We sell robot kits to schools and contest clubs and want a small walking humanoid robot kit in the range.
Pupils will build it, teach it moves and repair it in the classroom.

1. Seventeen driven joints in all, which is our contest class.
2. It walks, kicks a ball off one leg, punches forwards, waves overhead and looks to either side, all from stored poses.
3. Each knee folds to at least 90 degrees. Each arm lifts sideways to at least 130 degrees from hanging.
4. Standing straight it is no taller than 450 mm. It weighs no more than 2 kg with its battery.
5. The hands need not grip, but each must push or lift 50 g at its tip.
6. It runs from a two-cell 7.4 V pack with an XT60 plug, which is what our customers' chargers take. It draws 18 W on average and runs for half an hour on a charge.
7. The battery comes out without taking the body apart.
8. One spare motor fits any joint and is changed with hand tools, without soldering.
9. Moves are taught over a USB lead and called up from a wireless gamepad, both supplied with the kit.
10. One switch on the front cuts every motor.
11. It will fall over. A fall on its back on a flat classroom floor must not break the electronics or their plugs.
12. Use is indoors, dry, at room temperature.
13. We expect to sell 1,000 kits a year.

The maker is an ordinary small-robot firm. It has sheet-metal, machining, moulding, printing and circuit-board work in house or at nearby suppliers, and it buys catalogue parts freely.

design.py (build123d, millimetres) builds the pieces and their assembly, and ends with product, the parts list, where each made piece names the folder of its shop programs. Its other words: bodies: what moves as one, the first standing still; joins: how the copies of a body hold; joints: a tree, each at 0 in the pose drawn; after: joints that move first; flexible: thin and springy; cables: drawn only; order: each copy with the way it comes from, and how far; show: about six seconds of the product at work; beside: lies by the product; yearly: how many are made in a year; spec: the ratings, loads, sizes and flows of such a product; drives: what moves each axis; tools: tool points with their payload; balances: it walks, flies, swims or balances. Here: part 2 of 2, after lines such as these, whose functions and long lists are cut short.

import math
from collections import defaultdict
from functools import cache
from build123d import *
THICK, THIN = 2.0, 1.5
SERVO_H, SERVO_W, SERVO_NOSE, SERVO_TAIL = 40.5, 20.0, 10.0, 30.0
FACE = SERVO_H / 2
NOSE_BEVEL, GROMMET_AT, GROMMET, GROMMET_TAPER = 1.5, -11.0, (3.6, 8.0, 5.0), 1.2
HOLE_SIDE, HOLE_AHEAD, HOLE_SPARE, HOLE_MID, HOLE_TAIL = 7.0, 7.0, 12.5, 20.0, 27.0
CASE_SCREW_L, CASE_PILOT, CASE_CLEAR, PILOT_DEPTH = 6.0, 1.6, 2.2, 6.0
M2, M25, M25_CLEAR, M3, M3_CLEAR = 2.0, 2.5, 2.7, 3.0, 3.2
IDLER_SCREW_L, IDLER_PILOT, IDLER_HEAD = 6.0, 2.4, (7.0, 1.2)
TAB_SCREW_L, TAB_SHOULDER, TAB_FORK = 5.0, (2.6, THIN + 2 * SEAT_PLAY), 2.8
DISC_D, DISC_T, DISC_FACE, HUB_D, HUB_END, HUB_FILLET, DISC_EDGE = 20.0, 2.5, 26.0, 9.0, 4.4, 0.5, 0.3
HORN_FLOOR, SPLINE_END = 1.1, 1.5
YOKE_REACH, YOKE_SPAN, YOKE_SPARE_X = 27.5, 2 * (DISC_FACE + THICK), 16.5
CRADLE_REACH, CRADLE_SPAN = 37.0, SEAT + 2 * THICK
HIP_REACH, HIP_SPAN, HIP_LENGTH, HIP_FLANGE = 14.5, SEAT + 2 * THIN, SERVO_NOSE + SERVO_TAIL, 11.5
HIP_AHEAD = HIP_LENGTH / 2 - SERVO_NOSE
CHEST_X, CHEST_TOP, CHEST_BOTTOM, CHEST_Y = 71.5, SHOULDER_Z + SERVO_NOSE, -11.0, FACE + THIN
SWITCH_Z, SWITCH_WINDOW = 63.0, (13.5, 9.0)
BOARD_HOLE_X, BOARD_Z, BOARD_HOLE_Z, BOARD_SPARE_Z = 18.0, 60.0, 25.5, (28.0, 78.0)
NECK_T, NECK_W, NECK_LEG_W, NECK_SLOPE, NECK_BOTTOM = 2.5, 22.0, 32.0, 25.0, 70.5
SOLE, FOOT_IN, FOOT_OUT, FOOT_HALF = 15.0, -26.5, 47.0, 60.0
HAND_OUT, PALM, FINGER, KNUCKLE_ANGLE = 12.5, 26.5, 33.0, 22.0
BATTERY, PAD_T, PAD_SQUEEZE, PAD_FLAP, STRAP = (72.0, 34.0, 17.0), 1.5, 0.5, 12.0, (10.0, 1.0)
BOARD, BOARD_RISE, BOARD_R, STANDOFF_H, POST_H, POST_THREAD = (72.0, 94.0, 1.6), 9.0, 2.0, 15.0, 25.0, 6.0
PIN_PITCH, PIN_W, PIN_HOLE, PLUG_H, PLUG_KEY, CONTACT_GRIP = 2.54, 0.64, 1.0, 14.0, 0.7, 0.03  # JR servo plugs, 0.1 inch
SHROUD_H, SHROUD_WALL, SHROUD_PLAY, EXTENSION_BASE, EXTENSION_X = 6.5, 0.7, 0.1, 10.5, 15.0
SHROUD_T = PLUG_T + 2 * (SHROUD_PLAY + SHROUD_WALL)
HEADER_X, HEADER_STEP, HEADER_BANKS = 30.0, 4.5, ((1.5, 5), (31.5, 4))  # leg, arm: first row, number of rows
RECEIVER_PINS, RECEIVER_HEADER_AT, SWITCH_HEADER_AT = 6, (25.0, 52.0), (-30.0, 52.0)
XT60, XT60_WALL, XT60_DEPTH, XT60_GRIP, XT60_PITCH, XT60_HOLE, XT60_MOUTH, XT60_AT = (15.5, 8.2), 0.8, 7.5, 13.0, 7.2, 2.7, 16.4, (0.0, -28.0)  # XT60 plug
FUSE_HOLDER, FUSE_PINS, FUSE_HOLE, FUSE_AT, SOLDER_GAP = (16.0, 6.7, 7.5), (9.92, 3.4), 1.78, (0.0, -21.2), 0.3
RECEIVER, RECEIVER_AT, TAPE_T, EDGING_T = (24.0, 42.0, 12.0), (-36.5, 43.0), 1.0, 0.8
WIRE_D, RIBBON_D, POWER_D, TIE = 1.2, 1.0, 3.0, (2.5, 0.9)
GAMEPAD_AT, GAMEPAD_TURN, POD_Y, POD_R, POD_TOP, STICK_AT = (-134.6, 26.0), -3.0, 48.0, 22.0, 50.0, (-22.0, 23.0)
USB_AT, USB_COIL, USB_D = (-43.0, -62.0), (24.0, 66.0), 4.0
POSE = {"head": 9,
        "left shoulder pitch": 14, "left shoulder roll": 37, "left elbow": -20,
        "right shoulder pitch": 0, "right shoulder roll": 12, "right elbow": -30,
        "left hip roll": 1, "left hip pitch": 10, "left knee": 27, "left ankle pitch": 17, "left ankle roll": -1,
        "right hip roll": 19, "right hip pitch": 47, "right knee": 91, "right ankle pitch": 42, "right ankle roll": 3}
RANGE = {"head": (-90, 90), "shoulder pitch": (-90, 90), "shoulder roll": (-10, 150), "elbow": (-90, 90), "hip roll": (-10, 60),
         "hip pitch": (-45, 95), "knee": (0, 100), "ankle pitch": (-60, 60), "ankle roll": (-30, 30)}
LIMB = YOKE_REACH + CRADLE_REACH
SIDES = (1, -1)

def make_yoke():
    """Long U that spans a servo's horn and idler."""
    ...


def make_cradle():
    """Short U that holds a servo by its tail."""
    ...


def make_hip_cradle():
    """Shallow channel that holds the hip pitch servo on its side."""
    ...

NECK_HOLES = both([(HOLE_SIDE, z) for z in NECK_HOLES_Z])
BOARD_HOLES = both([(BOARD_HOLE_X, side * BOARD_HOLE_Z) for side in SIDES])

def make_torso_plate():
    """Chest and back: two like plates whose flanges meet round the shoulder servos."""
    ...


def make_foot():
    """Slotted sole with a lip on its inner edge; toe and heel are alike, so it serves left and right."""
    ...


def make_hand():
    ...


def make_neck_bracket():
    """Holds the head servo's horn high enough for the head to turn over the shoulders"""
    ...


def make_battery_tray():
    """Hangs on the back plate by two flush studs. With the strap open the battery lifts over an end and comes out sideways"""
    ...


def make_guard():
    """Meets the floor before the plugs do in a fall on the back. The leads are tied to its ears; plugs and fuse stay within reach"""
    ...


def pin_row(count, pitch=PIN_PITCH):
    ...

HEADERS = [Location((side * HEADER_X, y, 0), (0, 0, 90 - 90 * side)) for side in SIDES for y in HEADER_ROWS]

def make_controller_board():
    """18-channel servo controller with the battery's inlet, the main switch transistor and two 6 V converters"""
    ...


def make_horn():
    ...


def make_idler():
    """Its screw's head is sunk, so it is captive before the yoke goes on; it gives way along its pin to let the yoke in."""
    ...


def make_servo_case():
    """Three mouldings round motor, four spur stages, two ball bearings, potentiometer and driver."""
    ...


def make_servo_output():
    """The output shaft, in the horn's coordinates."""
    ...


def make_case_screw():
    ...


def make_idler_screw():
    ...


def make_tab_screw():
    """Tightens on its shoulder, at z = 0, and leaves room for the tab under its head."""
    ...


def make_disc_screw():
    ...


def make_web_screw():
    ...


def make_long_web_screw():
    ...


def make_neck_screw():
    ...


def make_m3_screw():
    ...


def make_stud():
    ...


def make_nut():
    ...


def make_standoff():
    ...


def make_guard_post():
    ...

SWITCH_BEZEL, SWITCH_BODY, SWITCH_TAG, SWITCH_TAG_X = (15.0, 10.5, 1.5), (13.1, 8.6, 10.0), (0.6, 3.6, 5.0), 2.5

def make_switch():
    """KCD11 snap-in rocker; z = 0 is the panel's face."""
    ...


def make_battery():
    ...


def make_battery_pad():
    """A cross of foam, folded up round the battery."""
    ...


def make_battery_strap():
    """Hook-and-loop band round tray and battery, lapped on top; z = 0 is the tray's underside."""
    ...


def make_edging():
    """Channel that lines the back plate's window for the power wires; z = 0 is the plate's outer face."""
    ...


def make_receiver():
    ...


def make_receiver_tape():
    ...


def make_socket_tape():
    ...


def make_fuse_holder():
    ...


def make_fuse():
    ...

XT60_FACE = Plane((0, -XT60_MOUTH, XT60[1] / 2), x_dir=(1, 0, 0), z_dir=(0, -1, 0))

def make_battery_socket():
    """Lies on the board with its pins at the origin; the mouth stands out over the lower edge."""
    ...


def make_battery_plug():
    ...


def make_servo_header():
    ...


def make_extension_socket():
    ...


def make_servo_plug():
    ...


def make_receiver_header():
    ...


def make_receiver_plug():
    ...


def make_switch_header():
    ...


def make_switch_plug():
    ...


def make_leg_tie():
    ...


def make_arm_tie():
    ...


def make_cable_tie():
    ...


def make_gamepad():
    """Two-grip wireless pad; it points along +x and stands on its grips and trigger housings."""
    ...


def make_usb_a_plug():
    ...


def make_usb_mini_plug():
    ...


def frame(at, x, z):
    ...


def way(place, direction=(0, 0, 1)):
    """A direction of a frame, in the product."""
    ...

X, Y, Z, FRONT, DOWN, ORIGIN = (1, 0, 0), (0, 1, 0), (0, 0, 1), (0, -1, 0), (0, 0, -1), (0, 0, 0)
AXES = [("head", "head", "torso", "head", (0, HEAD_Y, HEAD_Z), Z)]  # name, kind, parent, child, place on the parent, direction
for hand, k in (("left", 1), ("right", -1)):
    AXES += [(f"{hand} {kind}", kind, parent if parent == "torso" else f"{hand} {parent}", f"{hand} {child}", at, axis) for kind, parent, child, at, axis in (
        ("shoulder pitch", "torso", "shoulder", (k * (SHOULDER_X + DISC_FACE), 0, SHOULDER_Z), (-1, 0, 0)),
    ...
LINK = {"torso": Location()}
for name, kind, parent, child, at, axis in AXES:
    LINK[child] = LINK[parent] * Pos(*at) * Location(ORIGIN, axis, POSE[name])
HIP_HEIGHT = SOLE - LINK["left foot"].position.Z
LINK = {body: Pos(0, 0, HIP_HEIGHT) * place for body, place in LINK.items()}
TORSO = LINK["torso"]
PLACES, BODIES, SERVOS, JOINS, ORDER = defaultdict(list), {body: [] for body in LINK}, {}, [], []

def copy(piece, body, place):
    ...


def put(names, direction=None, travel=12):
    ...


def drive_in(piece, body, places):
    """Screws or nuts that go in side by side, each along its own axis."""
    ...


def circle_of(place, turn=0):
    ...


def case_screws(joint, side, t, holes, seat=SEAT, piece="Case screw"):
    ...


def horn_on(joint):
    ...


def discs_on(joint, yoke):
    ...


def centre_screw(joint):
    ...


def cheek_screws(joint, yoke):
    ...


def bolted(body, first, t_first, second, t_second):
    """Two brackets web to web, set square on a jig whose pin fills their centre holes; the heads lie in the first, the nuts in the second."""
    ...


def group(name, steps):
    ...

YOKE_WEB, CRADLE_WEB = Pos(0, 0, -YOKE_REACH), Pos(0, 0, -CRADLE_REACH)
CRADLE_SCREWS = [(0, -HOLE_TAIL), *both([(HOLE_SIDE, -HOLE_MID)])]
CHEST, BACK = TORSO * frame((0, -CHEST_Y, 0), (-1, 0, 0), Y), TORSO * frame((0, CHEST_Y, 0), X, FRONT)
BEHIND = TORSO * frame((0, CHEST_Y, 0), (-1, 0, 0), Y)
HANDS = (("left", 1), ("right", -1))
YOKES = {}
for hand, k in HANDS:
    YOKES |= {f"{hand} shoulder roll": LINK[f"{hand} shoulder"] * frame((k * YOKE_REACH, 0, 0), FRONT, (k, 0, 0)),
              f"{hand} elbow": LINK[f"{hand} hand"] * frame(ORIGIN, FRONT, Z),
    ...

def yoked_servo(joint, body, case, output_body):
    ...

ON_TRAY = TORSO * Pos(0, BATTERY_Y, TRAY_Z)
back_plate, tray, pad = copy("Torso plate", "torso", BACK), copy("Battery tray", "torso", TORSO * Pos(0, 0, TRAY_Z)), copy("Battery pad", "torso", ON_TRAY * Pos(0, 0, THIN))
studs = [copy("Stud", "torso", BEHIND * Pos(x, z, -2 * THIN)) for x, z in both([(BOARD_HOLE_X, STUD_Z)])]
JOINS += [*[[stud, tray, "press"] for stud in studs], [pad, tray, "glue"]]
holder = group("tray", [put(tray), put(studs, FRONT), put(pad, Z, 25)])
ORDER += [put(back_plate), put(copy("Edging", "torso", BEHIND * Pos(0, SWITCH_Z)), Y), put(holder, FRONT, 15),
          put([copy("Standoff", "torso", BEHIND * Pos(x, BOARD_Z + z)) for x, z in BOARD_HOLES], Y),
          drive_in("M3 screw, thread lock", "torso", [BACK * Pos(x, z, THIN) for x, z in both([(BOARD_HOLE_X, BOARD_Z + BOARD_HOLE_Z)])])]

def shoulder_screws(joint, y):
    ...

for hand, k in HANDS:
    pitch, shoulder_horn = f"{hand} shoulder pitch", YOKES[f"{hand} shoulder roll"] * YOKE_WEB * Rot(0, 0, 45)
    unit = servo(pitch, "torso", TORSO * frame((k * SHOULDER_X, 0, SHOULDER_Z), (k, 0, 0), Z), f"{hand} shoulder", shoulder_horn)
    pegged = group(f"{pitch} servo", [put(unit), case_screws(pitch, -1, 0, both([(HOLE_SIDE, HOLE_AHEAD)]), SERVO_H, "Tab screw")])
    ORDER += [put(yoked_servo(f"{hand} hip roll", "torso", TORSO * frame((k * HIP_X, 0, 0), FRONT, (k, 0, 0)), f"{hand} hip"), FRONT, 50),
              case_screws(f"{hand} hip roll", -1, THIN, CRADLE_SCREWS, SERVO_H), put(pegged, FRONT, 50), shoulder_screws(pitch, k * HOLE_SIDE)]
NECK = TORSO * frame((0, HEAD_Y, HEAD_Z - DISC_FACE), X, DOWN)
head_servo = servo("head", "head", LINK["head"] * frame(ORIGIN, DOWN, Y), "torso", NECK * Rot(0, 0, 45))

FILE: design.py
head = group("head", [put(head_servo), horn_on("head"), put(copy("Neck bracket", "torso", NECK), DOWN),
                      drive_in("Disc screw, thread lock", "torso", circle_of(NECK * Pos(0, 0, NECK_T), 45)), centre_screw("head")])
SWITCH_PLACE = TORSO * frame((0, -CHEST_Y, SWITCH_Z), X, FRONT)
chest_plate, switch = copy("Torso plate", "torso", CHEST), copy("Power switch", "torso", SWITCH_PLACE)
JOINS.append([switch, chest_plate, "snap"])
ORDER += [put(chest_plate, FRONT, 40), *[step for hand, k in HANDS for step in (case_screws(f"{hand} hip roll", 1, THIN, CRADLE_SCREWS, SERVO_H), shoulder_screws(f"{hand} shoulder pitch", -k * HOLE_SIDE))],
          put(switch, FRONT, 25), put(head, Z, 60),
          drive_in("Neck screw, thread lock", "torso", [TORSO * frame((x, -CHEST_Y, z), X, FRONT) for x, z in NECK_HOLES])]

# The battery goes in through the torso's open right side and drops into its tray
strap = copy("Battery strap", "torso", ON_TRAY)
JOINS.append([strap, tray, "tie"])
ORDER += [put(copy("Battery", "torso", ON_TRAY * Pos(0, 0, THIN + PAD_T))) | {"path": [[0, 0, PAD_FLAP], [-90, 0, 0]]}, put(strap) | {"in_place": "tied"}]


def hang(joint, link):
    """Discs on a servo, then the next link's yoke over them."""
    yoke = YOKES[joint]
    ORDER.extend([*discs_on(joint, yoke), put(link, way(yoke, DOWN), 30), *cheek_screws(joint, yoke)])


def insert(joint, name, steps):
    """A link that carries the servo goes into the yoke with its discs on."""
    yoke = YOKES[joint]
    link = group(name, steps + discs_on(joint, yoke))
    ORDER.extend([put(link, way(yoke), 30), *cheek_screws(joint, yoke)])


def cradled(joint, body, case, output_body):
    return [put(yoked_servo(joint, body, case, output_body), way(case), 30), *[case_screws(joint, side, THICK, CRADLE_SCREWS) for side in SIDES]]


for hand, k in HANDS:
    hip, thigh, shin, ankle, foot, shoulder, arm, palm = (f"{hand} {link}" for link in ("hip", "thigh", "shin", "ankle", "foot", "shoulder", "arm", "hand"))
    yoke_of = {kind: ("Yoke", YOKES[f"{hand} {kind}"] * YOKE_WEB) for kind in RANGE if f"{hand} {kind}" in YOKES}

    # Leg, from the hip down
    channel, case = LINK[hip] * frame((0, 0, -YOKE_REACH), X, DOWN), LINK[hip] * frame((0, -HIP_AHEAD, -YOKE_REACH - HIP_REACH), (-k, 0, 0), FRONT)
    steps = bolted(hip, yoke_of["hip roll"], THICK, ("Hip cradle", channel), THIN) + [put(yoked_servo(f"{hand} hip pitch", hip, case, thigh), way(channel), 30)]
    steps += [case_screws(f"{hand} hip pitch", side, THIN, [(-k * HOLE_SIDE, z) for z in (HOLE_AHEAD, -HOLE_MID, -HOLE_TAIL)]) for side in SIDES]
    hang(f"{hand} hip roll", group(hip, steps))
    for body, upper, lower, below in ((thigh, "hip pitch", "knee", shin), (shin, "knee", "ankle pitch", ankle)):
        case = LINK[body] * frame((0, 0, -LIMB), (-k, 0, 0), DOWN)
        hang(f"{hand} {upper}", group(body, bolted(body, yoke_of[upper], THICK, ("Cradle", case * CRADLE_WEB), THICK) + cradled(f"{hand} {lower}", body, case, below)))
    hang(f"{hand} ankle pitch", group(ankle, bolted(ankle, yoke_of["ankle roll"], THICK, yoke_of["ankle pitch"], THICK)))
    sole, case = LINK[foot] * frame((0, 0, -SOLE), (k, 0, 0), Z), LINK[foot] * frame(ORIGIN, FRONT, (-k, 0, 0))
    steps = [put(copy("Foot", foot, sole)), put(yoked_servo(f"{hand} ankle roll", foot, case, ankle), way(sole), 30)]
    insert(f"{hand} ankle roll", foot, steps + [case_screws(f"{hand} ankle roll", side, THIN, [(0, -HOLE_TAIL), (-k * HOLE_SIDE, -HOLE_MID), (-k * HOLE_SIDE, HOLE_AHEAD)]) for side in SIDES])

    # Arm, from the shoulder out
    web = yoke_of["shoulder roll"][1]
    ORDER += [horn_on(f"{hand} shoulder pitch"), put(copy("Yoke", shoulder, web), way(web)),
              drive_in("Disc screw, thread lock", shoulder, circle_of(web * Pos(0, 0, THICK), 45)), centre_screw(f"{hand} shoulder pitch")]
    upper, lower = LINK[arm] * frame(ORIGIN, FRONT, Z), LINK[arm] * frame((0, 0, -2 * CRADLE_REACH), FRONT, DOWN)
    steps = bolted(arm, ("Cradle", upper * CRADLE_WEB), THICK, ("Cradle", lower * CRADLE_WEB), THICK)
    insert(f"{hand} shoulder roll", arm, steps + cradled(f"{hand} shoulder roll", arm, upper, shoulder) + cradled(f"{hand} elbow", arm, lower, palm))
    hang(f"{hand} elbow", group(palm, bolted(palm, yoke_of["elbow"], THICK, ("Hand", LINK[palm] * frame((0, 0, -YOKE_REACH), (k, 0, 0), DOWN)), THIN)))

# Receiver, controller, plugs and guard on the back
BOARD_PLACE = BEHIND * Pos(0, BOARD_Z, STANDOFF_H)
ON_BOARD = BOARD_PLACE * Pos(0, 0, BOARD[2])
GUARD_PLACE, XT60_PLACE, FUSE_PLACE = ON_BOARD * Pos(0, 0, POST_H), ON_BOARD * Pos(*XT60_AT), ON_BOARD * Pos(*FUSE_AT)
RECEIVER_PLACE = BEHIND * Pos(-RECEIVER_AT[0], RECEIVER_AT[1], TAPE_T)
LEG_CHANNELS, ARM_CHANNELS = ("ankle roll", "ankle pitch", "knee", "hip pitch", "hip roll"), ("elbow", "shoulder roll", "shoulder pitch")
CHANNELS = [*[f"right {kind}" for kind in LEG_CHANNELS + ARM_CHANNELS], "spare", *[f"left {kind}" for kind in LEG_CHANNELS + ARM_CHANNELS], "head"]
board, guard = copy("Controller board", "torso", BOARD_PLACE), copy("Guard", "torso", GUARD_PLACE)
headers = [copy("Servo header", "torso", ON_BOARD * at) for at in HEADERS]
PLUGS = {joint: ON_BOARD * at * Pos(0, 0, PIN_PITCH) for joint, at in zip(CHANNELS, HEADERS) if joint in SERVOS}
RECEIVER_PLUG, SWITCH_PLUG = ON_BOARD * Pos(*RECEIVER_HEADER_AT, PIN_PITCH), ON_BOARD * Pos(*SWITCH_HEADER_AT, PIN_PITCH)
plugs = {copy("Servo plug", "torso", place): headers[CHANNELS.index(joint)] for joint, place in PLUGS.items()}
plugs |= {copy("Receiver plug", "torso", RECEIVER_PLUG): copy("Receiver header", "torso", ON_BOARD * Pos(*RECEIVER_HEADER_AT)),
          copy("Switch plug", "torso", SWITCH_PLUG): copy("Switch header", "torso", ON_BOARD * Pos(*SWITCH_HEADER_AT)),
          copy("Fuse", "torso", FUSE_PLACE * Pos(0, 0, FUSE_HOLDER[2])): copy("Fuse holder", "torso", FUSE_PLACE)}
battery_plug, battery_socket = copy("Battery plug", "torso", XT60_PLACE), copy("Battery socket", "torso", XT60_PLACE)
soldered = [*headers, *[part for part in plugs.values() if part not in headers], battery_socket]
receiver, tape = copy("Receiver", "torso", RECEIVER_PLACE), copy("Receiver tape", "torso", RECEIVER_PLACE * Pos(-5, 6, -TAPE_T))
JOINS += [*[[part, board, "solder"] for part in soldered], [tape, receiver, "glue"], [tape, back_plate, "glue"]]
controller = group("controller", [put(board), *[put(part, Y) for part in soldered]])
ORDER += [put(tape, Y), put(receiver, Y, 20), put(controller, Y, 20), drive_in("Guard post", "torso", [ON_BOARD * Pos(*at) for at in BOARD_HOLES]),
          *[put(part, Y, 20) for part in plugs], put(guard, Y), drive_in("M3 screw, thread lock", "torso", [GUARD_PLACE * Pos(*at, THIN) for at in BOARD_HOLES])]

# Each ankle's lead ends in the socket of an extension lead; two of these are taped on the tail of each hip pitch servo
EXTENSIONS = {}
for hand, k in HANDS:
    body, under = f"{hand} hip", SERVOS[f"{hand} hip pitch"]["copies"][0]
    for n, kind in enumerate(LEG_CHANNELS[:2]):
        y = SERVO_TAIL - HIP_AHEAD + TAPE_T + n * (SHROUD_T + TAPE_T) + SHROUD_T / 2
        place = LINK[body] * frame((-k * EXTENSION_X, y, -YOKE_REACH - THIN), (k, 0, 0), DOWN)
        strip = copy("Socket tape", body, LINK[body] * frame((-k * EXTENSION_X, y - SHROUD_T / 2, -YOKE_REACH - THIN - EXTENSION_BASE), X, FRONT))
        lead_plug, lead_socket = copy("Servo plug", body, place * Pos(0, 0, EXTENSION_BASE)), copy("Extension socket", body, place)
        JOINS += [[strip, under, "glue"], [strip, lead_socket, "glue"]]
        ORDER += [put(strip, Y), put(lead_socket, Y), put(lead_plug, way(place), 10)]
        EXTENSIONS[f"{hand} {kind}"], plugs[lead_plug], under = (body, place), lead_socket, lead_socket
ORDER.append(put(battery_plug, DOWN, 10))
JOINS += [[part, pins, "press"] for part, pins in (*plugs.items(), (battery_plug, battery_socket))]  # plugs and fuse are held by spring contacts and pull off by hand

# ---------------------------------------------------------------- wiring

LOOP_AT, LOOP_R, LOOP_LANES = (54.0, 1.0), 10.0, ((30.0, 34.5), (43.5, 39.0))
SERVO_COLOURS = ("#f07a1e plastic", "#c8281e plastic", "#5a2c1c plastic")  # signal, 6 V, ground
RIBBON_COLOURS = ("#d2452a plastic", "#d8b830 plastic", "#2a7a4a plastic", "#2f4a8a plastic", "#9a9ca2 plastic", "#1a1a1a plastic")
CABLES = []


def on(body, *points):
    return [(body, (LINK[body] * Pos(*point)).position) for point in points]


def headings(points, first, last):
    inner = [((b - a).normalized() + (c - b).normalized()).normalized() for a, b, c in zip(points, points[1:], points[2:])]
    return [Vector(first).normalized(), *inner, Vector(last).normalized()]


def wire(d, finish, route, first, last):
    ways = headings([point for _, point in route], first, last)
    CABLES.append({"d": d, "finish": finish, "through": [[body, tuple(point), tuple(heading)] for (body, point), heading in zip(route, ways)]})


def flat_lead(d, colours, route, start, end, across, lies=(), ear=()):
    """Wires side by side from a grommet (start) to a plug (end); lies: (point, direction) pairs where the lead is tied flat; ear: points where it already lies as in its plug."""
    points = [point for _, point in route]
    ways = headings(points, way(start), way(end, DOWN))
    square = lambda v, heading: (Vector(v) - heading * Vector(v).dot(heading)).normalized()
    plugged = {points.index(point): way(end, X) for _, point in (*ear, route[-1])}
    held = {points.index(point): v for point, v in lies} | plugged
    sides, last = [Vector(across)], 0
    for i in range(1, len(points)):
        bisector = (ways[i - 1] + ways[i]).normalized()
        sides.append(sides[-1] - bisector * 2 * sides[-1].dot(bisector))
        if i in held:
            goal = square(held[i], ways[i])
            twist = math.atan2(sides[i].cross(goal).dot(ways[i]), sides[i].dot(goal))
            twist = twist if i in plugged else (twist + math.pi / 2) % math.pi - math.pi / 2
            for j in range(last + 1, i + 1):
                angle = twist * min(1, (j - last) / max(i - last - 1, 1))
                sides[j] = sides[j] * math.cos(angle) + ways[j].cross(sides[j]) * math.sin(angle)
            last = i
    for colour, (step, _) in zip(colours, pin_row(len(colours), 1)):
        pitches = [d] * (len(points) - 1) + [PIN_PITCH]
        CABLES.append({"d": d, "finish": colour, "through": [[body, tuple(point + side * step * pitch), tuple(heading)]
                                                             for (body, point), side, pitch, heading in zip(route, sides, pitches, ways)]})


def grommet_of(joint):
    return SERVOS[joint]["body"], SERVOS[joint]["case"] * Pos(GROMMET_AT, 0, SERVO_NOSE + GROMMET[2])


def servo_lead(source, route, plug_on, lies=(), ear=()):
    """source and plug_on: (body, place). A servo comes with 300 of lead, and an extension is 200 long."""
    (first, start), (last, plug_place) = source, plug_on
    mouth = plug_place * Pos(0, 0, PLUG_H)
    route = [(first, start.position), *route, (last, mouth.position)]
    flat_lead(WIRE_D, SERVO_COLOURS, route, start, mouth, way(start, Y), lies, ear)


GUARD_Y, PLUG_Y = CHEST_Y + STANDOFF_H + BOARD[2] + POST_H, CHEST_Y + STANDOFF_H + BOARD[2] + PIN_PITCH + PLUG_H


def under_the_ear(joint, k, bank, z):
    """A limb's leads lie stacked under an ear of the guard, the one to the farthest plug outermost, and arch into their plugs"""
    n = bank.index(joint.split(" ", 1)[1])
    y = GUARD_Y - WIRE_D * (len(bank) - n - 0.5)
    arch = (k * HEADER_X, max(y, PLUG_Y + 4.5 + 1.3 * n), PLUGS[joint].position.Z - HIP_HEIGHT - 4.5 - n)
    return on("torso", (k * HEADER_X, y, z - 8), (k * HEADER_X, y, z + 1.5), *[arch] * (arch[2] > z + 5))


def slack_loop(body, at, radius, x_in, x_out, turns=1):
    """Loose turns behind the hips or a leg, which a lead draws out when the leg swings forward"""
    (y, z), steps = at, 4 * turns
    return on(body, *[(x_in + (x_out - x_in) * n / steps, y - radius * math.cos(n * math.pi / 2), z + radius * math.sin(n * math.pi / 2)) for n in range(steps + 1)])


# What an ankle's lead has to spare is coiled behind the leg, clear of the floor
SHIN_COIL_AT, THIGH_COIL_AT = (32.0, -42.0), (20.0, -78.0)
ANKLE_LOOPS = {"left ankle roll": slack_loop("left shin", SHIN_COIL_AT, 9.5, -20, -11, 2), "left ankle pitch": slack_loop("left shin", SHIN_COIL_AT, 11.5, 9, -1, 2),
               "right ankle roll": slack_loop("right hip", THIGH_COIL_AT, 9.5, 16, 7, 2), "right ankle pitch": slack_loop("right shin", SHIN_COIL_AT, 8.5, -20, -6, 3)}
LEG_LEADS = {
    "left ankle roll": on("left foot", (-20, 13, 3.5), (-23, 15, 12)) + on("left ankle", (-26, 18, -33)) + on("left shin", (-25, 22, -79)) + ANKLE_LOOPS["left ankle roll"] + on("left thigh", (-16, 26, -66), (-16, 30, -32)),
    "left ankle pitch": on("left shin", (9, 7, -83.5), (9, 18, -76)) + ANKLE_LOOPS["left ankle pitch"] + on("left thigh", (-8, 31, -64), (-15, 35.5, -32)),
    "left knee": on("left thigh", (13, -4, -86)) + on("left shin", (23, -18, -17), (35, -12, -19), (39, 4, -19), (31, 19, -15)) + on("left thigh", (12, 24, -58), (-7, 44, -32)) + on("left hip", (-10, 42, -32)),
    "left hip pitch": on("left hip", (15, -32, -41), (25, -33, -39), (34, -21, -48)) + on("left thigh", (36, -4, -30), (32, 8, -45), (23, 18, -39), (12, 30, -22)) + on("left hip", (5, 42, -36)),
    "right ankle roll": on("right foot", (22, 12, 4)) + on("right ankle", (30, 15, -33), (50, 18, -15), (55, 20, 2)) + on("right shin", (40, 24, -44)) + ANKLE_LOOPS["right ankle roll"] + on("right hip", (10, 15, -66)),
    "right ankle pitch": on("right shin", (-12, 7, -83.5), (-16, 18, -76)) + ANKLE_LOOPS["right ankle pitch"] + on("right hip", (-5, -6, -78), (0, 14, -71), (11, 27, -64)),
    "right knee": on("right thigh", (-7, -1, -88)) + on("right shin", (1, -24, -12), (7, -13, -15), (9, 4, -19)) + on("right thigh", (5, 22, -42)) + on("right hip", (-6, 32, -68), (4, 43, -40)),
    "right hip pitch": on("right hip", (-16, -32, -40), (-25, -32, -33), (-35, -24, -30), (-41, -12, -40), (-41, 5, -58), (-34, 20, -62), (-16, 33, -52), (-2, 47, -35)),
    **{f"{hand} hip roll": on("torso", (k * 54, 16, 1), (k * 55, 30, 2), (k * 51, 52, 6), (k * 38, 64, 15)) for hand, k in HANDS}}
for joint, route in LEG_LEADS.items():
    hand, k = HANDS[joint.startswith("right")]
    n, ear = LEG_CHANNELS.index(joint.split(" ", 1)[1]), under_the_ear(joint, k, LEG_CHANNELS, BOARD_Z - BOARD_HOLE_Z)
    if joint in EXTENSIONS:
        body, place = EXTENSIONS[joint]
        servo_lead(grommet_of(joint), route, (body, place * Pos(0, 0, EXTENSION_BASE)), ear=ANKLE_LOOPS[joint])
        route = on(body, (-k * EXTENSION_X, 28 + 6 * n, -21 - n)) + slack_loop("torso", LOOP_AT, LOOP_R, *[k * x for x in LOOP_LANES[n]]) + on("torso", (k * (LOOP_LANES[n][1] + HEADER_X) / 2, 50 + 2 * n, 16))
        servo_lead((body, place * Rot(180, 0, -90)), route + ear, ("torso", PLUGS[joint]), ear=ear)
    else:
        rise = on("torso", (k * 24.5, 47 + 3 * n, -8), (k * 26, 55 + 2 * n, 11)) if "roll" not in joint else []
        servo_lead(grommet_of(joint), route + rise + ear, ("torso", PLUGS[joint]), ear=ear)
servo_lead(grommet_of("head"), on("head", (2, 25, 11), (8, 42, 5)) + on("torso", (18, 66, 126), (28, 66, 114), (HEADER_X, 61, 106.5)), ("torso", PLUGS["head"]))

BUNDLES = {"left": ((68, 36, 36.5), (62, 36.5, 36), (56, 37, 35.5), (44, 42, 35)), "right": ((-86, 37, 25), (-80, 37.5, 22), (-73, 38, 19.5), (-50, 43, 14))}
# An elbow's lead takes one loose turn behind the upper arm, which it draws out when the arm is raised
ELBOW_LOOPS = {f"{hand} elbow": on(f"{hand} arm", (-k * 9, 26.5, -42), (0, 27.5, -33), (k * 9, 29, -42), (0, 31, -51)) for hand, k in HANDS}
ARM_LEADS = {
    "left elbow": on("left arm", (-6, 12, -94.5), (-15, 14, -88), (-17, 19, -68)) + ELBOW_LOOPS["left elbow"] + on("left arm", (-16, 30, -44)) + on("torso", (96, 30, 49), (78, 34, 37)),
    "left shoulder roll": on("left arm", (-3, 17, 22)) + on("left shoulder", (16, 29, 18), (24, 36, 6), (30, 37, -11)) + on("torso", (108, 33, 64), (97, 33, 49), (78, 35.5, 38.5)),
    "left shoulder pitch": on("torso", (42, 4, 127), (49, 13, 129), (63, 28, 119), (79, 38, 102), (84, 38, 86), (73, 38, 61), (76, 38, 44)),
    "right elbow": on("right arm", (5, 13, -94), (13, 16, -89), (16, 23, -62)) + ELBOW_LOOPS["right elbow"] + on("torso", (-96, 31, 56), (-90, 31, 49), (-94, 34, 35)),
    "right shoulder roll": on("right arm", (3, 17, 21)) + on("right shoulder", (-20, 29, 17), (-14, 37, 4)) + on("torso", (-82, 37, 84), (-91, 36, 58), (-93, 37, 36)),
    "right shoulder pitch": on("torso", (-41, 6, 126), (-48, 18, 125), (-64, 33, 110), (-78, 39, 87), (-87, 38.5, 60), (-90.5, 39, 36))}
for joint, route in ARM_LEADS.items():
    hand, k = HANDS[joint.startswith("right")]
    n, ear = ARM_CHANNELS.index(joint.split(" ", 1)[1]), under_the_ear(joint, k, ARM_CHANNELS, BOARD_Z + BOARD_HOLE_Z)
    tied = on("torso", *[(x, y + 1.3 * (n - 1), z) for x, y, z in BUNDLES[hand]])
    rise = on("torso", (k * 42, 54 + 4 * n, 46), (k * 38, 67 + 1.5 * n, 64))
    lies = [(point, way(LINK[body], Y)) for body, point in ELBOW_LOOPS.get(joint, ())] + [(point, Z) for _, point in tied[1:3]]
    servo_lead(grommet_of(joint), route + tied + rise + ear, ("torso", PLUGS[joint]), lies, ear)
ties = [copy("Cable tie", "torso", TORSO * Plane(bundle[i], z_dir=Vector(bundle[2]) - Vector(bundle[1])).location * Rot(0, 0, 70 * i)) for bundle in BUNDLES.values() for i in (1, 2)]
ear_ties = [copy(piece, "torso", GUARD_PLACE * Pos(side * HEADER_X, y) * Rot(0, 0, 90 - 90 * side)) for piece, y in (("Leg tie", -BOARD_HOLE_Z), ("Arm tie", BOARD_HOLE_Z)) for side in SIDES]
JOINS += [[tie, guard, "tie"] for tie in ear_ties]
ORDER.append(put(ties + ear_ties) | {"in_place": "tied"})

ribbon_start = TORSO * frame((RECEIVER_AT[0], CHEST_Y + TAPE_T + RECEIVER[2] - 3, RECEIVER_AT[1] - RECEIVER[1] / 2), X, DOWN)
ribbon_end = RECEIVER_PLUG * Pos(0, 0, PLUG_H)
ribbon = on("torso", (-44, 32, 14.5), (-55, 30, 18), (-71, 28, 34), (-82, 28, 54), (-81, 29, 71), (-70, 34, 88), (-52, 50, 104), (-36, 64, 112), (-27, 63, 112))
flat_lead(RIBBON_D, RIBBON_COLOURS, [("torso", ribbon_start.position), *ribbon, ("torso", ribbon_end.position)], ribbon_start, ribbon_end, X)

# The battery's lead goes round the waist and up into the XT60. The switch comes with its lead soldered and sleeved; its plug passes both windows
RED, BLACK = "red rubber", "black rubber"
for finish, (pole, _), y, z, n in zip((RED, BLACK), pin_row(2, XT60_PITCH), (7.5, 11), (34.5, 32), (1, 0)):
    sleeve = XT60_PLACE * XT60_FACE.location * Pos(pole, 0, XT60_GRIP)
    route = on("torso", (-BATTERY[0] / 2, y, z), (-45 - 2.5 * n, 17, 24), (-37, 24.5 + 3 * n, 15), (-22 - 3 * n, 29 + 2 * n, 10), (-17 - 3.5 * n, 35 + n, -2 * n), (-10 + 2 * n, 40.5 + n, -7 - 5 * n))
    wire(POWER_D, finish, route + [("torso", sleeve.position)], (-1, 0, 0), Z)
TAG_Y, UNDER_BOARD = SWITCH_BODY[2] + SWITCH_TAG[2] - CHEST_Y, CHEST_Y + STANDOFF_H / 2
for side, (pole, _) in zip(SIDES, pin_row(2)):
    x, z = -SWITCH_HEADER_AT[0] - pole, BOARD_Z + SWITCH_HEADER_AT[1]
    route = on("torso", (side * SWITCH_TAG_X, TAG_Y, SWITCH_Z), (side, FACE, SWITCH_Z), (3 + side, UNDER_BOARD, 73), (10 + side, UNDER_BOARD + side, 95), (30, UNDER_BOARD + side, z + side),
               (40, 38, z + side), (39, PLUG_Y + 2, z + side), (x + 4, PLUG_Y + 5.5 - side, z), (x, PLUG_Y, z))
    wire(WIRE_D, RED, route, Y, FRONT)

USB = Pos(*USB_AT, USB_D)
usb_a, usb_mini = USB * Pos(5, 5) * Rot(0, 0, 180), USB * Pos(-9, -5) * Rot(0, 0, 180)
beside = [copy("Gamepad", "torso", Pos(*GAMEPAD_AT) * Rot(0, 0, GAMEPAD_TURN)), copy("USB A plug", "torso", usb_a), copy("USB mini plug", "torso", usb_mini)]
ORDER += [put(beside[0], (-1, 0, 0), 80), put(beside[1:], FRONT, 60)]
turns = [(USB * Pos(USB_COIL[0] * x, USB_COIL[1] * y, -USB_D / 2 + USB_D * 1.1 * n / 6)).position
         for n in range(15) for x, y in [((-1, 0.6), (-1, -0.6), (0, -1), (1, -0.6), (1, 0.6), (0, 1))[n % 6]]]
turns += [(USB * Pos(*point)).position for point in ((USB_COIL[0], -40, 9), (USB_COIL[0] - 3, 24, 9), (5, 42, 9), (-9, 22, 4))]
wire(USB_D, "#22242c rubber", [("torso", point) for point in (usb_a.position, (USB * Pos(4, 40, -2)).position, (USB * Pos(-10, 56, -2)).position, *turns, usb_mini.position)], Y, FRONT)

if __name__ == "__main__":
    assembly = Compound(children=[
        *[at * make_torso_plate() for at in PLACES["Torso plate"]],  # Torso plate
        *[at * make_yoke() for at in PLACES["Yoke"]],  # Yoke
        *[at * make_cradle() for at in PLACES["Cradle"]],  # Cradle
        *[at * make_hip_cradle() for at in PLACES["Hip cradle"]],  # Hip cradle
        *[at * make_foot() for at in PLACES["Foot"]],  # Foot
        *[at * make_hand() for at in PLACES["Hand"]],  # Hand
        *[at * make_neck_bracket() for at in PLACES["Neck bracket"]],  # Neck bracket
        *[at * make_battery_tray() for at in PLACES["Battery tray"]],  # Battery tray
        *[at * make_guard() for at in PLACES["Guard"]],  # Guard
        *[at * make_horn() for at in PLACES["Horn"]],  # Horn
        *[at * make_idler() for at in PLACES["Idler"]],  # Idler
        *[at * make_controller_board() for at in PLACES["Controller board"]],  # Controller board
        *[at * make_servo_case() for at in PLACES["Servo case"]],  # Servo case
        *[at * make_servo_output() for at in PLACES["Servo output"]],  # Servo output
        *[at * make_case_screw() for at in PLACES["Case screw"]],  # Case screw
        *[at * make_idler_screw() for at in PLACES["Idler screw"]],  # Idler screw
        *[at * make_tab_screw() for at in PLACES["Tab screw"]],  # Tab screw
        *[at * make_disc_screw() for at in PLACES["Disc screw, thread lock"]],  # Disc screw, thread lock
        *[at * make_web_screw() for at in PLACES["Web screw, thread lock"]],  # Web screw, thread lock
        *[at * make_long_web_screw() for at in PLACES["Long web screw, thread lock"]],  # Long web screw, thread lock
        *[at * make_m3_screw() for at in PLACES["M3 screw, thread lock"]],  # M3 screw, thread lock
        *[at * make_neck_screw() for at in PLACES["Neck screw, thread lock"]],  # Neck screw, thread lock
        *[at * make_stud() for at in PLACES["Stud"]],  # Stud
        *[at * make_nut() for at in PLACES["Nut"]],  # Nut
        *[at * make_standoff() for at in PLACES["Standoff"]],  # Standoff
        *[at * make_guard_post() for at in PLACES["Guard post"]],  # Guard post
        *[at * make_switch() for at in PLACES["Power switch"]],  # Power switch
        *[at * make_battery() for at in PLACES["Battery"]],  # Battery
        *[at * make_battery_pad() for at in PLACES["Battery pad"]],  # Battery pad
        *[at * make_battery_strap() for at in PLACES["Battery strap"]],  # Battery strap
        *[at * make_battery_socket() for at in PLACES["Battery socket"]],  # Battery socket
        *[at * make_battery_plug() for at in PLACES["Battery plug"]],  # Battery plug
        *[at * make_fuse_holder() for at in PLACES["Fuse holder"]],  # Fuse holder
        *[at * make_fuse() for at in PLACES["Fuse"]],  # Fuse
        *[at * make_edging() for at in PLACES["Edging"]],  # Edging
        *[at * make_receiver() for at in PLACES["Receiver"]],  # Receiver
        *[at * make_receiver_tape() for at in PLACES["Receiver tape"]],  # Receiver tape
        *[at * make_servo_header() for at in PLACES["Servo header"]],  # Servo header
        *[at * make_servo_plug() for at in PLACES["Servo plug"]],  # Servo plug
        *[at * make_receiver_header() for at in PLACES["Receiver header"]],  # Receiver header
        *[at * make_receiver_plug() for at in PLACES["Receiver plug"]],  # Receiver plug
        *[at * make_switch_header() for at in PLACES["Switch header"]],  # Switch header
        *[at * make_switch_plug() for at in PLACES["Switch plug"]],  # Switch plug
        *[at * make_extension_socket() for at in PLACES["Extension socket"]],  # Extension socket
        *[at * make_socket_tape() for at in PLACES["Socket tape"]],  # Socket tape
        *[at * make_leg_tie() for at in PLACES["Leg tie"]],  # Leg tie
        *[at * make_arm_tie() for at in PLACES["Arm tie"]],  # Arm tie
        *[at * make_cable_tie() for at in PLACES["Cable tie"]],  # Cable tie
        *[at * make_gamepad() for at in PLACES["Gamepad"]],  # Gamepad
        *[at * make_usb_a_plug() for at in PLACES["USB A plug"]],  # USB A plug
        *[at * make_usb_mini_plug() for at in PLACES["USB mini plug"]],  # USB mini plug
    ])


def sheet_piece(folder):
    return {"folder": folder, "material": "aluminium 5052-H32", "finish": "#d9dbde anodised aluminium"}


def thread(male, d, pitch, start, end):
    return {"male": male, "d": d, "pitch": pitch, "from": start, "to": end}

DISC_THREADS = [thread(False, M25, 0.45, tuple(at.position), tuple((at * Pos(0, 0, -DISC_T)).position)) for at in circle_of(Location())]
PARENT = {name: parent for name, _, parent, *_ in AXES}
# Moves that need another limb out of the way first
AFTER = {"right elbow": {"right shoulder roll": 70}, "right shoulder roll": {"right shoulder pitch": 90}, "left shoulder roll": {"left shoulder pitch": 60},
         "right hip roll": {"right shoulder roll": 90, "left hip roll": 30, "right hip pitch": 40}, "left hip roll": {"left hip pitch": 40, "left knee": 60},
         **{f"right {kind}": {"right shoulder roll": 90, "right hip roll": 35} for kind in ("hip pitch", "knee", "ankle pitch", "ankle roll")}}
HAND_TIP = (HAND_OUT - THIN / 2 - FINGER * math.sin(math.radians(KNUCKLE_ANGLE)), 2 * THIN + PALM + FINGER * math.cos(math.radians(KNUCKLE_ANGLE)))


def strike(seconds, **angles):
    """One stored pose, in angles from limbs that hang straight."""
    return {"move": {name: angle - POSE[name] for key, angle in angles.items() for name in [key.replace("_", " ")]}, "seconds": seconds}


SHOW = [strike(1.3, left_hip_roll=-9, left_ankle_roll=9, left_hip_pitch=14, left_knee=34, left_ankle_pitch=20, left_shoulder_roll=90, left_elbow=10, head=-20),
        strike(0.9, head=-50, right_shoulder_roll=35, right_elbow=0, right_hip_pitch=80, right_knee=100, right_ankle_pitch=25, right_ankle_roll=-15),
        strike(0.9, right_knee=20, right_ankle_pitch=-25, right_hip_roll=8, left_hip_pitch=35, left_knee=70, left_ankle_pitch=35, left_shoulder_pitch=60, right_shoulder_pitch=-40),
        strike(1.1, head=50, left_hip_pitch=14, left_knee=34, left_ankle_pitch=20, left_shoulder_pitch=0, right_shoulder_pitch=0, left_shoulder_roll=135, right_shoulder_roll=135, left_elbow=50, right_elbow=50),
        strike(0.9, head=0, left_shoulder_roll=100, left_elbow=-30, right_elbow=-45, right_hip_roll=19, right_knee=100, right_ankle_pitch=25),
        strike(1.0, right_shoulder_roll=30, right_elbow=-30, right_hip_pitch=47, right_knee=91, right_ankle_pitch=42, right_ankle_roll=3),
        {"move": {name: 0 for name in POSE}, "seconds": 1.3}]
SERVO_NAME = "RDS3115MG digital servo 6 V 1.5 N m, metal gearbox 275:1, potentiometer"
product = {
    "name": "17-axis servo humanoid robot kit",
    "yearly": 1000,
    "pieces": {
        "Torso plate": sheet_piece("torso_plate"), "Yoke": sheet_piece("yoke"), "Cradle": sheet_piece("cradle"), "Hip cradle": sheet_piece("hip_cradle"),
        "Foot": sheet_piece("foot"), "Hand": sheet_piece("hand"), "Neck bracket": sheet_piece("neck_bracket"), "Battery tray": sheet_piece("battery_tray"), "Guard": sheet_piece("guard"),
        "Controller board": {"folder": "controller_board", "material": "FR4", "finish": "black plastic"},
        "Servo case": {"bought": SERVO_NAME, "material": "PA6-GF30", "finish": "black plastic", "grams": 57.5},
        "Servo output": {"bought": SERVO_NAME, "material": "brass C360", "finish": "brass", "grams": 2.5,
                         "threads": [thread(False, M3, 0.5, [0, 0, -HORN_FLOOR], [0, 0, -HORN_FLOOR - PILOT_DEPTH])]},
        "Horn": {"bought": "25T disc horn 20 mm, 4 x M2.5 on 14, sold with the servo", "material": "aluminium 6061-T6", "finish": "aluminium", "threads": DISC_THREADS},
        "Idler": {"bought": "idler disc 20 mm, 4 x M2.5 on 14, sold with the servo", "material": "aluminium 6061-T6", "finish": "aluminium", "threads": DISC_THREADS},
        "Case screw": {"bought": "pan-head tapping screw PA 2x6", "material": "steel", "finish": "nickel", "threads": [thread(True, 2, -0.6, ORIGIN, [0, 0, -CASE_SCREW_L])]},
        "Idler screw": {"bought": "wafer-head tapping screw CA 3x6", "material": "steel", "finish": "nickel", "threads": [thread(True, M3, -1, ORIGIN, [0, 0, -IDLER_SCREW_L])]},
        "Tab screw": {"bought": "pan-head shoulder tapping screw 2x5, shoulder 2.6 x 2.3", "material": "steel", "finish": "nickel", "threads": [thread(True, 2, -0.6, ORIGIN, [0, 0, -TAB_SCREW_L])]},
        "Disc screw, thread lock": {"bought": "ISO7045 M2.5x5", "finish": "nickel"},
        "Web screw, thread lock": {"bought": "ISO7045 M2.5x6", "finish": "nickel"},
        "Long web screw, thread lock": {"bought": "ISO7045 M2.5x8", "finish": "nickel"},
        "M3 screw, thread lock": {"bought": "ISO7045 M3x5", "finish": "nickel"},
        "Neck screw, thread lock": {"bought": "ISO7045 M2x4", "finish": "nickel"},
        "Stud": {"bought": "STUD M3x8"},
        "Nut": {"bought": "ISO4032 M2.5", "finish": "nickel"},
        "Standoff": {"bought": "hexagon spacer M3 x 15, threaded through", "material": "brass C360", "finish": "brass", "threads": [thread(False, M3, 0.5, [0, 0, STANDOFF_H], ORIGIN)]},
        "Guard post": {"bought": "hexagon spacer M3 x 25, male and female", "material": "brass C360", "finish": "brass",
                       "threads": [thread(True, M3, 0.5, ORIGIN, [0, 0, -POST_THREAD]), thread(False, M3, 0.5, [0, 0, POST_H], [0, 0, POST_H - POST_THREAD])]},
        "Power switch": {"bought": "KCD11 snap-in rocker switch 15 x 10.5, 6 A", "material": "PA6", "finish": "black plastic", "grams": 2},
        "Battery": {"bought": "lithium polymer battery 2S 7.4 V 1.5 Ah, 30 A (45 A peak), with protection board, balancer and thermistor", "finish": "#24406e plastic", "grams": 94},
        "Battery pad": {"bought": "self-adhesive foam pad, 2 thick", "material": "foam", "finish": "black rubber", "grams": 0.3},
        "Battery strap": {"bought": "hook-and-loop strap 10 x 220", "material": "fabric", "finish": "black rubber", "flexible": True},
        "Battery socket": {"bought": "XT60PW-M connector 30 A (60 A peak)", "material": "PA6", "finish": "yellow plastic", "grams": 3.5},
        "Battery plug": {"bought": "XT60H-F connector 30 A (60 A peak)", "material": "PA6", "finish": "yellow plastic", "grams": 4},
        "Fuse holder": {"bought": "Keystone 3568 mini blade fuse holder, 20 A", "material": "PA6", "finish": "black plastic", "grams": 1.5},
        "Fuse": {"bought": "mini blade fuse 20 A 32 V", "material": "PA6", "finish": "yellow plastic", "grams": 0.6},
        "Edging": {"bought": "grommet strip for 1.5 mm sheet, cut to 45", "material": "rubber", "finish": "black rubber", "grams": 0.3},
        "Receiver": {"bought": "2.4 GHz gamepad receiver 3.3 V 0.1 W", "material": "ABS", "finish": "#2e2633 plastic", "grams": 10},
        "Receiver tape": {"bought": "double-sided foam tape 12 x 22 x 1", "material": "foam", "finish": "black rubber", "grams": 0.1},
        "Socket tape": {"bought": "double-sided foam tape 8 x 12 x 1", "material": "foam", "finish": "black rubber", "grams": 0.05},
        "Servo header": {"bought": "shrouded keyed header for JR servo plugs, 3 poles, 3 A", "material": "PA6", "finish": "black plastic", "grams": 0.4},
        "Servo plug": {"bought": "JR servo plug, 3 poles, 3 A", "material": "PA6", "finish": "black plastic", "grams": 0.4},
        "Extension socket": {"bought": "keyed JR socket of a 200 mm servo extension lead, 3 poles, 3 A", "material": "PA6", "finish": "black plastic", "grams": 0.8},
        "Receiver header": {"bought": "shrouded keyed header, 6 poles, 2.54 mm", "material": "PA6", "finish": "black plastic", "grams": 0.7},
        "Receiver plug": {"bought": "keyed crimp plug, 6 poles, 2.54 mm", "material": "PA6", "finish": "black plastic", "grams": 0.8},
        "Switch header": {"bought": "shrouded keyed header, 2 poles, 2.54 mm, 3 A", "material": "PA6", "finish": "black plastic", "grams": 0.3},
        "Switch plug": {"bought": "keyed crimp plug, 2 poles, 2.54 mm, 3 A", "material": "PA6", "finish": "black plastic", "grams": 0.3},
        **{name: {"bought": "cable tie 2.5 mm, cut off", "material": "PA6", "finish": "black plastic", "flexible": True} for name in ("Cable tie", "Leg tie", "Arm tie")},
        "Gamepad": {"bought": "2.4 GHz wireless gamepad", "material": "ABS", "finish": "#38383c plastic", "grams": 130},
        "USB A plug": {"bought": "USB type A plug, moulded on its lead", "material": "PVC", "finish": "#22242c plastic", "grams": 6},
        "USB mini plug": {"bought": "USB Mini-B plug, moulded on its lead", "material": "PVC", "finish": "#22242c plastic", "grams": 3},
    },
    "bodies": BODIES,
    "joins": JOINS,
    "joints": [{"name": name, "type": "hinge", "on": parent, "moves": child, "at": tuple(LINK[child].position), "axis": way(LINK[child], axis),
                "range": [end - POSE[name] for end in RANGE[kind]], **({"after": AFTER[name]} if name in AFTER else {})} for name, kind, parent, child, at, axis in AXES],
    # The head servo hangs upside down: its output is the fixed part, and its case is the head. The rated torque is an estimate from the stall torque.
    "drives": [{"joint": joint, "by": s["copies"][::1 if PARENT[joint] == s["body"] else -1], "rated": 1.0, "peak": 1.5, "speed": 375} for joint, s in SERVOS.items()],
    "balances": True,  # it walks by stored poses, with no balance sensor
    "beside": beside,
    # 7.4 V rail: 2S 1.5 Ah battery (30 A, 45 A peak) - 2.5 mm2 lead - XT60 J19 - 20 A fuse F1 - main transistor Q1 (60 A) - 1 milliohm shunt - both converters.
    #   It takes 3 A at work, and 40 A for the moment in which all 17 servos would start together. The battery is charged through its XT60, pulled from the board.
    # Stop: the chest rocker (J22, behind the 0.5 A fuse F2) carries only the 0.1 A of the logic and holds Q1 on. Opened or unplugged, it cuts every drive.
    # Two 6 V rails: converter U5 feeds the right side's 8 servos, 20 A at stall, and U6 the left side's 8 and the head, 22.5 A at stall.
    #   Each has two 60 A transistors and a 30 A coil, and gives 12 A without end (a leg at rated torque takes 8.4 A) and 24 A for moments.
    #   A servo takes 2.5 A at stall on its own 0.35 mm2 lead and 3 A plug, behind its own 2 A resettable fuse (F3 to F20), which a pinched lead trips.
    # 3.3 V rail: AMS1117 on the controller, 0.1 A, from the switched battery or USB, never from a servo rail; it feeds the STM32, the pose memory and the receiver.
    # The STM32 reads the battery's volts and amps. It starts the servos 50 ms apart. It sounds the buzzer and turns both converters off at 4 W over the power
    #   stored with the pose for 3 s (a stalled servo takes 15 W), or at 20 A for 0.5 s. It warns at 7.0 V, sits the robot down at 6.8 V and then turns them off.
    # Each servo holds its own motor driver and potentiometer, and has one three-wire lead (signal, 6 V, ground) to a header: ankle roll, ankle pitch,
    #   knee, hip pitch, hip roll, elbow, shoulder roll and shoulder pitch on J1 to J8 (right) and J10 to J17 (left), the head on J18. J9 is spare.
    #   The four ankle servos have an extension lead each. The limbs' leads are tied to the guard, so no swing pulls on a header.
    # The receiver hangs on J20 by a six-wire ribbon; poses are taught over the USB lead at J21. There are no brakes and no fan.
    "cables": CABLES,
    "order": ORDER,
    "tools": [{"on": BODIES[f"{hand} hand"][0], "at": tuple((LINK[f"{hand} hand"] * Pos(k * HAND_TIP[0], 0, -YOKE_REACH - HAND_TIP[1])).position), "payload_kg": 0.05} for hand, k in HANDS],
    "show": SHOW,
    "spec": {"grams": 1890, "volts": 7.4, "watts": 18, "run_hours": 0.5},
}
